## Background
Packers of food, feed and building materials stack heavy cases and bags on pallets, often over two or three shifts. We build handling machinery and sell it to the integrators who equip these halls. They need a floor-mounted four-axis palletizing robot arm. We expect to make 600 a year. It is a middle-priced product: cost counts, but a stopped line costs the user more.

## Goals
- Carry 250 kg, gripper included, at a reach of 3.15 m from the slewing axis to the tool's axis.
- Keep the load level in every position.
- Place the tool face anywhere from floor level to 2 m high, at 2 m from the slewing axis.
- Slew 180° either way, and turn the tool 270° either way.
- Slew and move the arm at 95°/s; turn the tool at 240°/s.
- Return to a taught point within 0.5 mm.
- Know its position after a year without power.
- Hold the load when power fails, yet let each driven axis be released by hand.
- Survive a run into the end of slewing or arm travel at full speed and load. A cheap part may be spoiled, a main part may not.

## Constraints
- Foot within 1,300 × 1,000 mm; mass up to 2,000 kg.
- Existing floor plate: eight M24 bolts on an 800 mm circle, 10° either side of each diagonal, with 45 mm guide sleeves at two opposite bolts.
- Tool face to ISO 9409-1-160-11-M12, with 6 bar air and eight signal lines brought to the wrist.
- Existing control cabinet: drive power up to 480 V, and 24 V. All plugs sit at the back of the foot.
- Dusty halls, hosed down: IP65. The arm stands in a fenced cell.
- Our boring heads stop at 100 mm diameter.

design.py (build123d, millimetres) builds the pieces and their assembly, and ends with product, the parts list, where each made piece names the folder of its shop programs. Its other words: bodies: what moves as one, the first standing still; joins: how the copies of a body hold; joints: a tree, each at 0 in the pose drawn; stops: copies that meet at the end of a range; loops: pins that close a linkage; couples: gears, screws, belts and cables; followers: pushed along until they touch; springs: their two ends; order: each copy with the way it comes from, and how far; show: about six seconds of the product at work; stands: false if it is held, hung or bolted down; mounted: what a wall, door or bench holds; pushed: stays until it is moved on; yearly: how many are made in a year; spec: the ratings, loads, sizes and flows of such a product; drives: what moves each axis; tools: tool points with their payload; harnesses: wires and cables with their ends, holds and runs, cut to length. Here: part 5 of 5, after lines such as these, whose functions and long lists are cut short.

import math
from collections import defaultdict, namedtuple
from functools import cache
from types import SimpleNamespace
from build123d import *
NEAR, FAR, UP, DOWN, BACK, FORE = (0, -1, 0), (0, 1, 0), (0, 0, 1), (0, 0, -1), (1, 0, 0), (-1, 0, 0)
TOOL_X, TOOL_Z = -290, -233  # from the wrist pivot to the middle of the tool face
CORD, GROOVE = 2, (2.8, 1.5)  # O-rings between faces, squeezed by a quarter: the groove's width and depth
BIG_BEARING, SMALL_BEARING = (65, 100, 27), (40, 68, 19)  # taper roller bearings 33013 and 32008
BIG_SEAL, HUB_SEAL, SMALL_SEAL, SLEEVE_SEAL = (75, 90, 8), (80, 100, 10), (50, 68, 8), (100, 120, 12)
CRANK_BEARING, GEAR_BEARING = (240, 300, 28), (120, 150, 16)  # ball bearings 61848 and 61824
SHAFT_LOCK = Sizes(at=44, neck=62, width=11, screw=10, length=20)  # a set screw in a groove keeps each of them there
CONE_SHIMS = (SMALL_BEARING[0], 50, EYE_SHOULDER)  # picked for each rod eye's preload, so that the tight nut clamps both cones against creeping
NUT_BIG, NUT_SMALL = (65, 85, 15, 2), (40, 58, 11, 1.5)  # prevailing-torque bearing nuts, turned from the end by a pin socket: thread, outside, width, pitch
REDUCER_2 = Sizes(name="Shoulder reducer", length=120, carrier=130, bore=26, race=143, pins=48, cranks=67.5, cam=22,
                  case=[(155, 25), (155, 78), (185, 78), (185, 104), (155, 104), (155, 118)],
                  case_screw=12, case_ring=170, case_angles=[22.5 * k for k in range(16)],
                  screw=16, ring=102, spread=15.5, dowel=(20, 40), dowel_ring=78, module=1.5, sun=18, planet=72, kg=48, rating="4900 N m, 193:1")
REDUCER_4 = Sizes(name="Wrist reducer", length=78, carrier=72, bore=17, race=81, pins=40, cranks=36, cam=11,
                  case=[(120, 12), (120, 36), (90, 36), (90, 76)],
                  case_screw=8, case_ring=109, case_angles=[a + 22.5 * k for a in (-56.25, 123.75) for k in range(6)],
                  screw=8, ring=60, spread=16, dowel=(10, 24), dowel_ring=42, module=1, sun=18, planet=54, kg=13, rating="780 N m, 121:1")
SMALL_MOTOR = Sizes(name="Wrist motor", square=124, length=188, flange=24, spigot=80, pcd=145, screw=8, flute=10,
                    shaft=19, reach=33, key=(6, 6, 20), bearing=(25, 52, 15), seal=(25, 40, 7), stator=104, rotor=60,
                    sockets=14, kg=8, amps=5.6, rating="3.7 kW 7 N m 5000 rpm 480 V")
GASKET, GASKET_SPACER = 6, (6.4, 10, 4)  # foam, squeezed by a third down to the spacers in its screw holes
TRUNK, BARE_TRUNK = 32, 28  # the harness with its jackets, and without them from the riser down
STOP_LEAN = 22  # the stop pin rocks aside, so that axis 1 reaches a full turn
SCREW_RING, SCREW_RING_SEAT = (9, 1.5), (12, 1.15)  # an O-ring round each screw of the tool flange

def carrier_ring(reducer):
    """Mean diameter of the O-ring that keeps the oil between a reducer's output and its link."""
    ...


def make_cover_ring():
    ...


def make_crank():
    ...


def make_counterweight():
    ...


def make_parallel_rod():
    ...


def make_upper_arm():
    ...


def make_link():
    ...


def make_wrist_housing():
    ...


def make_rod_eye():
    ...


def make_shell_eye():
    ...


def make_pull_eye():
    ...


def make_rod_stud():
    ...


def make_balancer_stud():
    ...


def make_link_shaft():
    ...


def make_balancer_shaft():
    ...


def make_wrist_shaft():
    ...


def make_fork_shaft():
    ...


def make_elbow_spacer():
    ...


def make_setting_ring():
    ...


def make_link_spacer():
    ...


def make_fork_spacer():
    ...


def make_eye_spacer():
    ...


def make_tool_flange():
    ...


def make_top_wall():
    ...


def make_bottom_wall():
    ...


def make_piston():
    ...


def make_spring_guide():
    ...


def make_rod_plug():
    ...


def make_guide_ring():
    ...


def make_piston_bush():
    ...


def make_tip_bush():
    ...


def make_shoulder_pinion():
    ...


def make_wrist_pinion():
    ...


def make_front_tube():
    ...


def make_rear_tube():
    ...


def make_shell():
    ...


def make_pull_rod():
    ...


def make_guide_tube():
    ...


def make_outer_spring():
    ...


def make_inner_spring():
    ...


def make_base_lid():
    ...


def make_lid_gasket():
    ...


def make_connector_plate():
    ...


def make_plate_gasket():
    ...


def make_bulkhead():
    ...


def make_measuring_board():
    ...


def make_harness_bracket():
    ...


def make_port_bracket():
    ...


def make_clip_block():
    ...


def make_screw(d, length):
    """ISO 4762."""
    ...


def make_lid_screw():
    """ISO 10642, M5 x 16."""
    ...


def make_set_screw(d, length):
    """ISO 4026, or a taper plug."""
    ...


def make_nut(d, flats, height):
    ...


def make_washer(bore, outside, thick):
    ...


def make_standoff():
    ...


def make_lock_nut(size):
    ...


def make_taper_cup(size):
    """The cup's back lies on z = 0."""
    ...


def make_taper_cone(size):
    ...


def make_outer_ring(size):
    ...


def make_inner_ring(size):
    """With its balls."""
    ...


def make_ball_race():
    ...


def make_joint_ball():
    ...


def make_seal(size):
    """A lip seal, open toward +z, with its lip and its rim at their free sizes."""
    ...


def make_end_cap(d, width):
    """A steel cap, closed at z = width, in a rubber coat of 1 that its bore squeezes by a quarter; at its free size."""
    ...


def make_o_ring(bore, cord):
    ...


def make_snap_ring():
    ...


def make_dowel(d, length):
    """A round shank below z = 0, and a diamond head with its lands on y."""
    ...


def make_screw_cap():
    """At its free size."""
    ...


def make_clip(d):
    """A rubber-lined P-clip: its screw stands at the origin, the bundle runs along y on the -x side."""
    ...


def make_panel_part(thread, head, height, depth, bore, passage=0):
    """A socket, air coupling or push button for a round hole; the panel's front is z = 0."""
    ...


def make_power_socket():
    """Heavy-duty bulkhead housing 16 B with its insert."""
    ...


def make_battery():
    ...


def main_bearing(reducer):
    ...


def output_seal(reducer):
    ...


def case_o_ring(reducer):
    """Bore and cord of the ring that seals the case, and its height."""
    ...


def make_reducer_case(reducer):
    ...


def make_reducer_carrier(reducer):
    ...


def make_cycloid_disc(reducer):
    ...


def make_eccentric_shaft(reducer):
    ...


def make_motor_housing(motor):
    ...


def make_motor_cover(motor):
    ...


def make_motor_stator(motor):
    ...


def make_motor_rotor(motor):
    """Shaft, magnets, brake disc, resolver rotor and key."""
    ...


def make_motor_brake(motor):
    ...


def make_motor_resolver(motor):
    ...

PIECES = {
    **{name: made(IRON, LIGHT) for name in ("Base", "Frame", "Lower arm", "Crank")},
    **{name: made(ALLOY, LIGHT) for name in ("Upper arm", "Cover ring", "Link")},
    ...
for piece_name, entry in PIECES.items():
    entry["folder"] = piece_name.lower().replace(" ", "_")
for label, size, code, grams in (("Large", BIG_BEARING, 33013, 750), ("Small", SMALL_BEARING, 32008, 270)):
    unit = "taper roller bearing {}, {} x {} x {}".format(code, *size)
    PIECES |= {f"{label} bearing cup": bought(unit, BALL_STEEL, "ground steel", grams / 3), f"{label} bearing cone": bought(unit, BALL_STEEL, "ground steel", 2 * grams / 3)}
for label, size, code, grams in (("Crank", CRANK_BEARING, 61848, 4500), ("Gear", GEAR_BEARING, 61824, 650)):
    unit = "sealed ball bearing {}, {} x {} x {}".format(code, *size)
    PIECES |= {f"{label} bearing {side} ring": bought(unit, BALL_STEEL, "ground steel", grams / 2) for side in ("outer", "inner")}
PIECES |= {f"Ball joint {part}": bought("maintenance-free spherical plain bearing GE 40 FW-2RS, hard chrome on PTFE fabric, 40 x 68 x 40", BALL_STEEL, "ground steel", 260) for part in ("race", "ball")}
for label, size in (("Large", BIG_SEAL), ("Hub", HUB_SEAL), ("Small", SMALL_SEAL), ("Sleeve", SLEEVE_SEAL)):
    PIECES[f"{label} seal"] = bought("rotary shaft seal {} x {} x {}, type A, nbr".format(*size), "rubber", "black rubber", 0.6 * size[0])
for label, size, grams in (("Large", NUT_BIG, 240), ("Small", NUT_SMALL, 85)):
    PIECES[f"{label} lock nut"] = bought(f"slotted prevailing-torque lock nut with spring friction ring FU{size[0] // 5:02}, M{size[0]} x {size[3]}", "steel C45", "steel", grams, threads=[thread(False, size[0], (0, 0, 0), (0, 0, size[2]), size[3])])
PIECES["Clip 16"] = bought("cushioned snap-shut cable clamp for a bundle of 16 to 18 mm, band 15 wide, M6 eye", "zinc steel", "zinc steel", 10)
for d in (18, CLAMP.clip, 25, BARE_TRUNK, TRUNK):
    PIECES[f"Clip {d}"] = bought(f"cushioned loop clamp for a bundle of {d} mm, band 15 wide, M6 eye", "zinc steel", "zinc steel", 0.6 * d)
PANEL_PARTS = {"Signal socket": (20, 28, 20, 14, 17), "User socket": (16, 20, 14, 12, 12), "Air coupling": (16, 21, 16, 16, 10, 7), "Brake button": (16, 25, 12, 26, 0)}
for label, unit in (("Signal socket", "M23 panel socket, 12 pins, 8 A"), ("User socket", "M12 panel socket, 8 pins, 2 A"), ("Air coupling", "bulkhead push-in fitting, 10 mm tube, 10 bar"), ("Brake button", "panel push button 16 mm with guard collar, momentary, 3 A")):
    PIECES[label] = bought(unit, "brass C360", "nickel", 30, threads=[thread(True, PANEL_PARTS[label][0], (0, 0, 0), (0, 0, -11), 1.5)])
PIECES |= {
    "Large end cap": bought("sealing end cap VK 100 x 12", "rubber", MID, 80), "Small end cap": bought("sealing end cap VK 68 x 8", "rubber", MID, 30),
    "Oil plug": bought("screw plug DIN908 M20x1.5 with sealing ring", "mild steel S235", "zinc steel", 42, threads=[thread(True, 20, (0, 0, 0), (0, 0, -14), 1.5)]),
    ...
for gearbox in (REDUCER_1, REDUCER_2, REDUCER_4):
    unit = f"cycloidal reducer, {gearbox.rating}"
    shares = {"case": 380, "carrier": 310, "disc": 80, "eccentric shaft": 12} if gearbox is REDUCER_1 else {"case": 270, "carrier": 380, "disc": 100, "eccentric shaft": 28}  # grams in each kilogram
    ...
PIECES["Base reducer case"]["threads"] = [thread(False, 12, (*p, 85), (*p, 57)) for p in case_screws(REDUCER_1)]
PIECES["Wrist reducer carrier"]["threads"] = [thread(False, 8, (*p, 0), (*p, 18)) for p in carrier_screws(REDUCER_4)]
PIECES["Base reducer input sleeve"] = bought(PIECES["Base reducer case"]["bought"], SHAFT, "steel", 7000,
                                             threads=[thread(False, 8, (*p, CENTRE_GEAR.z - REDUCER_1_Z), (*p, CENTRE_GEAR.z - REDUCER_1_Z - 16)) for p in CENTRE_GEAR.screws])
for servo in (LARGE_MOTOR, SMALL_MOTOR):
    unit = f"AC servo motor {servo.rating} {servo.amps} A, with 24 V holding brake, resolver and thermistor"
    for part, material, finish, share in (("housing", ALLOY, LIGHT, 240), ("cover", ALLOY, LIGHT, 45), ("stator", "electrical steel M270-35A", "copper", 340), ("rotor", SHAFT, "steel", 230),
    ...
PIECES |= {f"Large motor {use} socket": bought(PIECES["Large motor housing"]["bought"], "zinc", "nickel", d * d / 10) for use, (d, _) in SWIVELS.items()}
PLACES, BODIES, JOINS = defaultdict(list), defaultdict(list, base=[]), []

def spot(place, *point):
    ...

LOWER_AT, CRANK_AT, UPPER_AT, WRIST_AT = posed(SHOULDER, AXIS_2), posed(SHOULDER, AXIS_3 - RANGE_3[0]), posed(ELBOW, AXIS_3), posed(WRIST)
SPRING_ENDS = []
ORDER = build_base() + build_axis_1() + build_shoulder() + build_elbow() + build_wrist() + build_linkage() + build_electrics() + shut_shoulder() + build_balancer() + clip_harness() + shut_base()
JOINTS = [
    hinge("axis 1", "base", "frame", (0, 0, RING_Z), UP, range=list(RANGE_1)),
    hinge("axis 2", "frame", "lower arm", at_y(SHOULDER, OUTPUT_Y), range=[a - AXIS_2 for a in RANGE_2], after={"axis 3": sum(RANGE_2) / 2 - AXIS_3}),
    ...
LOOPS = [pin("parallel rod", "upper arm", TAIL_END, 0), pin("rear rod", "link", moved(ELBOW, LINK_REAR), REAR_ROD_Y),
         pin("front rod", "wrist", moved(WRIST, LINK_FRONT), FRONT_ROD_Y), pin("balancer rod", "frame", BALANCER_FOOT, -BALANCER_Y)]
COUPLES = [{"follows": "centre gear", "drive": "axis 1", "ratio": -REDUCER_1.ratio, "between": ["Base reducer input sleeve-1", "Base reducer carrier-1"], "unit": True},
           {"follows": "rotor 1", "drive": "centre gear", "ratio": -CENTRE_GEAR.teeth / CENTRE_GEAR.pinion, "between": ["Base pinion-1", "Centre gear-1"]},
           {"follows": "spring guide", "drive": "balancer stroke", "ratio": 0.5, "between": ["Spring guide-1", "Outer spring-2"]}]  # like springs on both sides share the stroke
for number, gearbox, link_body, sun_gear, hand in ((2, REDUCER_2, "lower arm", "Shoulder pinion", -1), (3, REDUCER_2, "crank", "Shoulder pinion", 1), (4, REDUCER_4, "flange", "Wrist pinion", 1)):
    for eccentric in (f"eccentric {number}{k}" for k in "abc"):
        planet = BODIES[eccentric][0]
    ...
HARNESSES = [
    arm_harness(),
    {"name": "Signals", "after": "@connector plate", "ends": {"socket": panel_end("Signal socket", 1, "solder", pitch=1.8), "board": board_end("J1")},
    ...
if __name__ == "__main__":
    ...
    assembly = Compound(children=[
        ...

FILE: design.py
        *[place * make_inner_ring(CRANK_BEARING) for place in PLACES["Crank bearing inner ring"]],  # Crank bearing inner ring
        *[place * make_crank() for place in PLACES["Crank"]],  # Crank
        *[place * make_o_ring(carrier_ring(REDUCER_2) - CORD, CORD) for place in PLACES["Shoulder reducer output O-ring"]],  # Shoulder reducer output O-ring
        *[place * make_reducer_case(REDUCER_2) for place in PLACES["Shoulder reducer case"]],  # Shoulder reducer case
        *[place * make_reducer_carrier(REDUCER_2) for place in PLACES["Shoulder reducer carrier"]],  # Shoulder reducer carrier
        *[place * make_seal(output_seal(REDUCER_2)) for place in PLACES["Shoulder reducer seal"]],  # Shoulder reducer seal
        *[place * make_outer_ring(main_bearing(REDUCER_2)) for place in PLACES["Shoulder reducer bearing outer ring"]],  # Shoulder reducer bearing outer ring
        *[place * make_inner_ring(main_bearing(REDUCER_2)) for place in PLACES["Shoulder reducer bearing inner ring"]],  # Shoulder reducer bearing inner ring
        *[place * make_cycloid_disc(REDUCER_2) for place in PLACES["Shoulder reducer disc"]],  # Shoulder reducer disc
        *[place * make_eccentric_shaft(REDUCER_2) for place in PLACES["Shoulder reducer eccentric shaft"]],  # Shoulder reducer eccentric shaft
        *[place * make_screw(12, 50) for place in PLACES["Screw M12x50"]],  # Screw M12x50
        *[place * make_screw(16, 130) for place in PLACES["Screw M16x130"]],  # Screw M16x130
        *[place * make_o_ring(*case_o_ring(REDUCER_2)[0]) for place in PLACES["Shoulder reducer O-ring"]],  # Shoulder reducer O-ring
        *[place * make_upper_arm() for place in PLACES["Upper arm"]],  # Upper arm
        *[place * make_link_shaft() for place in PLACES["Link shaft"]],  # Link shaft
        *[place * make_set_screw(SHAFT_LOCK.screw, SHAFT_LOCK.length) for place in PLACES["Shaft set screw"]],  # Shaft set screw
        *[place * make_seal(BIG_SEAL) for place in PLACES["Large seal"]],  # Large seal
        *[place * make_taper_cup(BIG_BEARING) for place in PLACES["Large bearing cup"]],  # Large bearing cup
        *[place * make_taper_cone(BIG_BEARING) for place in PLACES["Large bearing cone"]],  # Large bearing cone
        *[place * make_elbow_spacer() for place in PLACES["Elbow spacer"]],  # Elbow spacer
        *[place * make_setting_ring() for place in PLACES["Setting ring"]],  # Setting ring
        *[place * make_link_spacer() for place in PLACES["Link spacer"]],  # Link spacer
        *[place * make_seal(HUB_SEAL) for place in PLACES["Hub seal"]],  # Hub seal
        *[place * make_balancer_shaft() for place in PLACES["Balancer shaft"]],  # Balancer shaft
        *[place * make_lock_nut(NUT_BIG) for place in PLACES["Large lock nut"]],  # Large lock nut
        *[place * make_parallel_rod() for place in PLACES["Parallel rod"]],  # Parallel rod
        *[place * make_ball_race() for place in PLACES["Ball joint race"]],  # Ball joint race
        *[place * make_joint_ball() for place in PLACES["Ball joint ball"]],  # Ball joint ball
        *[place * make_seal(SMALL_SEAL) for place in PLACES["Small seal"]],  # Small seal
        *[place * make_fork_spacer() for place in PLACES["Fork spacer"]],  # Fork spacer
        *[place * make_fork_shaft() for place in PLACES["Fork shaft"]],  # Fork shaft
        *[place * make_reducer_case(REDUCER_4) for place in PLACES["Wrist reducer case"]],  # Wrist reducer case
        *[place * make_reducer_carrier(REDUCER_4) for place in PLACES["Wrist reducer carrier"]],  # Wrist reducer carrier
        *[place * make_seal(output_seal(REDUCER_4)) for place in PLACES["Wrist reducer seal"]],  # Wrist reducer seal
        *[place * make_outer_ring(main_bearing(REDUCER_4)) for place in PLACES["Wrist reducer bearing outer ring"]],  # Wrist reducer bearing outer ring
        *[place * make_inner_ring(main_bearing(REDUCER_4)) for place in PLACES["Wrist reducer bearing inner ring"]],  # Wrist reducer bearing inner ring
        *[place * make_cycloid_disc(REDUCER_4) for place in PLACES["Wrist reducer disc"]],  # Wrist reducer disc
        *[place * make_eccentric_shaft(REDUCER_4) for place in PLACES["Wrist reducer eccentric shaft"]],  # Wrist reducer eccentric shaft
        *[place * make_o_ring(*case_o_ring(REDUCER_4)[0]) for place in PLACES["Wrist reducer O-ring"]],  # Wrist reducer O-ring
        *[place * make_tool_flange() for place in PLACES["Tool flange"]],  # Tool flange
        *[place * make_o_ring(carrier_ring(REDUCER_4) - CORD, CORD) for place in PLACES["Wrist reducer output O-ring"]],  # Wrist reducer output O-ring
        *[place * make_dowel(*REDUCER_4.dowel) for place in PLACES["Dowel 10"]],  # Dowel 10
        *[place * make_o_ring(*SCREW_RING) for place in PLACES["Screw O-ring"]],  # Screw O-ring
        *[place * make_wrist_housing() for place in PLACES["Wrist housing"]],  # Wrist housing
        *[place * make_screw(8, 30) for place in PLACES["Screw M8x30"]],  # Screw M8x30
        *[place * make_motor_housing(SMALL_MOTOR) for place in PLACES["Wrist motor housing"]],  # Wrist motor housing
        *[place * make_motor_cover(SMALL_MOTOR) for place in PLACES["Wrist motor cover"]],  # Wrist motor cover
        *[place * make_motor_stator(SMALL_MOTOR) for place in PLACES["Wrist motor stator"]],  # Wrist motor stator
        *[place * make_motor_brake(SMALL_MOTOR) for place in PLACES["Wrist motor brake"]],  # Wrist motor brake
        *[place * make_motor_resolver(SMALL_MOTOR) for place in PLACES["Wrist motor resolver"]],  # Wrist motor resolver
        *[place * make_motor_rotor(SMALL_MOTOR) for place in PLACES["Wrist motor rotor"]],  # Wrist motor rotor
        *[place * make_seal(SMALL_MOTOR.seal) for place in PLACES["Wrist motor seal"]],  # Wrist motor seal
        *[place * make_outer_ring(SMALL_MOTOR.bearing) for place in PLACES["Wrist motor bearing outer ring"]],  # Wrist motor bearing outer ring
        *[place * make_inner_ring(SMALL_MOTOR.bearing) for place in PLACES["Wrist motor bearing inner ring"]],  # Wrist motor bearing inner ring
        *[place * make_o_ring(round(SMALL_MOTOR.spigot + 6), 3) for place in PLACES["Wrist motor O-ring"]],  # Wrist motor O-ring
        *[place * make_wrist_pinion() for place in PLACES["Wrist pinion"]],  # Wrist pinion
        *[place * make_screw(5, 80) for place in PLACES["Screw M5x80"]],  # Screw M5x80
        *[place * make_screw(8, 35) for place in PLACES["Screw M8x35"]],  # Screw M8x35
        *[place * make_port_bracket() for place in PLACES["Port bracket"]],  # Port bracket
        *[place * make_panel_part(*PANEL_PARTS["Air coupling"]) for place in PLACES["Air coupling"]],  # Air coupling
        *[place * make_nut(16, 19, 3) for place in PLACES["Panel nut 16"]],  # Panel nut 16
        *[place * make_panel_part(*PANEL_PARTS["User socket"]) for place in PLACES["User socket"]],  # User socket
        *[place * make_wrist_shaft() for place in PLACES["Wrist shaft"]],  # Wrist shaft
        *[place * make_end_cap(BIG_BEARING[1], 12) for place in PLACES["Large end cap"]],  # Large end cap
        *[place * make_front_tube() for place in PLACES["Front tube"]],  # Front tube
        *[place * make_rod_eye() for place in PLACES["Rod eye"]],  # Rod eye
        *[place * make_rod_stud() for place in PLACES["Rod stud"]],  # Rod stud
        *[place * make_taper_cup(SMALL_BEARING) for place in PLACES["Small bearing cup"]],  # Small bearing cup
        *[place * make_taper_cone(SMALL_BEARING) for place in PLACES["Small bearing cone"]],  # Small bearing cone

        *[place * make_washer(*CONE_SHIMS) for place in PLACES["Shim pack"]],  # Shim pack
        *[place * make_lock_nut(NUT_SMALL) for place in PLACES["Small lock nut"]],  # Small lock nut
        *[place * make_end_cap(SMALL_BEARING[1], 8) for place in PLACES["Small end cap"]],  # Small end cap
        *[place * make_link() for place in PLACES["Link"]],  # Link
        *[place * make_rear_tube() for place in PLACES["Rear tube"]],  # Rear tube
        *[place * make_clip(18) for place in PLACES["Clip 18"]],  # Clip 18
        *[place * make_battery() for place in PLACES["Battery"]],  # Battery
        *[place * make_connector_plate() for place in PLACES["Connector plate"]],  # Connector plate
        *[place * make_power_socket() for place in PLACES["Power socket"]],  # Power socket
        *[place * make_screw(4, 14) for place in PLACES["Screw M4x14"]],  # Screw M4x14
        *[place * make_nut(4, 7, 5) for place in PLACES["Nut M4"]],  # Nut M4
        *[place * make_panel_part(*PANEL_PARTS["Signal socket"]) for place in PLACES["Signal socket"]],  # Signal socket
        *[place * make_nut(20, 24, 3) for place in PLACES["Panel nut 20"]],  # Panel nut 20
        *[place * make_panel_part(*PANEL_PARTS["Brake button"]) for place in PLACES["Brake button"]],  # Brake button
        *[place * make_bulkhead() for place in PLACES["Bulkhead"]],  # Bulkhead
        *[place * make_standoff() for place in PLACES["Standoff"]],  # Standoff
        *[place * make_measuring_board() for place in PLACES["Measuring board"]],  # Measuring board
        *[place * make_screw(4, 8) for place in PLACES["Screw M4x8"]],  # Screw M4x8
        *[place * make_plate_gasket() for place in PLACES["Plate gasket"]],  # Plate gasket
        *[place * make_washer(*GASKET_SPACER) for place in PLACES["Gasket spacer"]],  # Gasket spacer
        *[place * make_screw(6, 10) for place in PLACES["Screw M6x10"]],  # Screw M6x10
        *[place * make_cover_ring() for place in PLACES["Cover ring"]],  # Cover ring
        *[place * make_shoulder_pinion() for place in PLACES["Shoulder pinion"]],  # Shoulder pinion
        *[place * make_screw(8, 120) for place in PLACES["Screw M8x120"]],  # Screw M8x120
        *[place * make_screw_cap() for place in PLACES["Screw cap"]],  # Screw cap
        *[place * make_counterweight() for place in PLACES["Counterweight"]],  # Counterweight
        *[place * make_screw(16, 60) for place in PLACES["Screw M16x60"]],  # Screw M16x60
        *[place * make_guide_tube() for place in PLACES["Guide tube"]],  # Guide tube
        *[place * make_tip_bush() for place in PLACES["Tip bush"]],  # Tip bush
        *[place * make_bottom_wall() for place in PLACES["Bottom wall"]],  # Bottom wall
        *[place * make_guide_ring() for place in PLACES["Guide ring"]],  # Guide ring
        *[place * make_snap_ring() for place in PLACES["Snap ring"]],  # Snap ring
        *[place * make_pull_eye() for place in PLACES["Pull eye"]],  # Pull eye
        *[place * make_rod_plug() for place in PLACES["Rod plug"]],  # Rod plug
        *[place * make_screw(20, 35) for place in PLACES["Screw M20x35"]],  # Screw M20x35
        *[place * make_pull_rod() for place in PLACES["Pull rod"]],  # Pull rod
        *[place * make_piston() for place in PLACES["Piston"]],  # Piston
        *[place * make_piston_bush() for place in PLACES["Piston bush"]],  # Piston bush
        *[place * make_outer_spring() for place in PLACES["Outer spring"]],  # Outer spring
        *[place * make_inner_spring() for place in PLACES["Inner spring"]],  # Inner spring
        *[place * make_spring_guide() for place in PLACES["Spring guide"]],  # Spring guide
        *[place * make_shell() for place in PLACES["Shell"]],  # Shell
        *[place * make_top_wall() for place in PLACES["Top wall"]],  # Top wall
        *[place * make_shell_eye() for place in PLACES["Shell eye"]],  # Shell eye
        *[place * make_balancer_stud() for place in PLACES["Balancer stud"]],  # Balancer stud
        *[place * make_eye_spacer() for place in PLACES["Eye spacer"]],  # Eye spacer
        *[place * make_set_screw(12, 12) for place in PLACES["Jack hole screw"]],  # Jack hole screw
        *[place * make_clip(BARE_TRUNK) for place in PLACES["Clip 28"]],  # Clip 28
        *[place * make_clip(TRUNK) for place in PLACES["Clip 32"]],  # Clip 32
        *[place * make_harness_bracket() for place in PLACES["Harness bracket"]],  # Harness bracket
        *[place * make_nut(6, 10, 5.2) for place in PLACES["Nut M6"]],  # Nut M6
        *[place * make_clip(25) for place in PLACES["Clip 25"]],  # Clip 25
        *[place * make_clip_block() for place in PLACES["Clip block"]],  # Clip block
        *[place * make_clip(19) for place in PLACES["Clip 19"]],  # Clip 19
        *[place * make_lid_gasket() for place in PLACES["Lid gasket"]],  # Lid gasket
        *[place * make_base_lid() for place in PLACES["Base lid"]],  # Base lid
        *[place * make_lid_screw() for place in PLACES["Lid screw"]],  # Lid screw
    ])

product = {
    "name": "Four-axis palletizing robot",
    "yearly": 600,
    "pieces": PIECES,
    "bodies": dict(BODIES),
    "joins": JOINS,
    "joints": JOINTS,
    "loops": LOOPS,
    "couples": COUPLES,
    "followers": [{"joint": "stop pin", "between": ["Stop pin-1", "Frame-1"], "pushed": True}],
    "stops": [{"joint": "stop pin", "at": side * STOP_LEAN, "between": ["Stop pin-1", "Base-1"]} for side in (-1, 1)],
    "springs": SPRING_ENDS,
    # Rated: the motor's torque through its gearing at 85 %, up to full speed (3060 and 4840 rpm). Peak: what the reducer bears in starting and stopping.
    # With balancer and counterweight, weight and payload ask about 3400 N m of axis 2 and 2500 of axis 3 at most.
    "drives": [*[{"joint": f"axis {k}", "by": [f"Large motor stator-{k}", f"Large motor rotor-{k}"], "rated": 4200, "peak": 12250, "speed": 95, "brake": True} for k in (1, 2, 3)],
               {"joint": "axis 4", "by": ["Wrist motor stator-1", "Wrist motor rotor-1"], "rated": 720, "peak": 1950, "speed": 240, "brake": True}],
    "tools": [{"on": "Tool flange-1", "at": spot(WRIST_AT, TOOL_X, 0, TOOL_Z), "payload_kg": 250}],
    "harnesses": HARNESSES,
    "order": ORDER,
    "show": [{"move": {"axis 1": -50, "axis 2": 35, "axis 3": 15, "axis 4": 50}, "seconds": 1.2},
             {"move": {"axis 2": 5, "axis 3": -25}, "seconds": 0.8},
             {"move": {"axis 1": 80, "axis 4": -260}, "seconds": 1.8},
             {"move": {"axis 2": 55, "axis 3": -5}, "seconds": 1},
             {"move": {"axis 1": 0, "axis 2": 0, "axis 3": 0, "axis 4": 0}, "seconds": 1.6}],
    "stands": False,  # bolted to the floor of a fenced cell, whose gate stops it: the linkage has no guards of its own
    "mounted": ["Base-1"],
    "spec": {"grams": 1650000, "loads": [{"on": "Tool flange-1", "newtons": 2450, "way": list(DOWN), "at": spot(WRIST_AT, TOOL_X, 0, TOOL_Z)}],
             "flows": [{"of": "air", "bar": 6, "in": spot(PLACES["Air coupling"][1], 0, 0, 8), "out": spot(PLACES["Air coupling"][0], 0, 0, 8), "bore": 6}]},
}
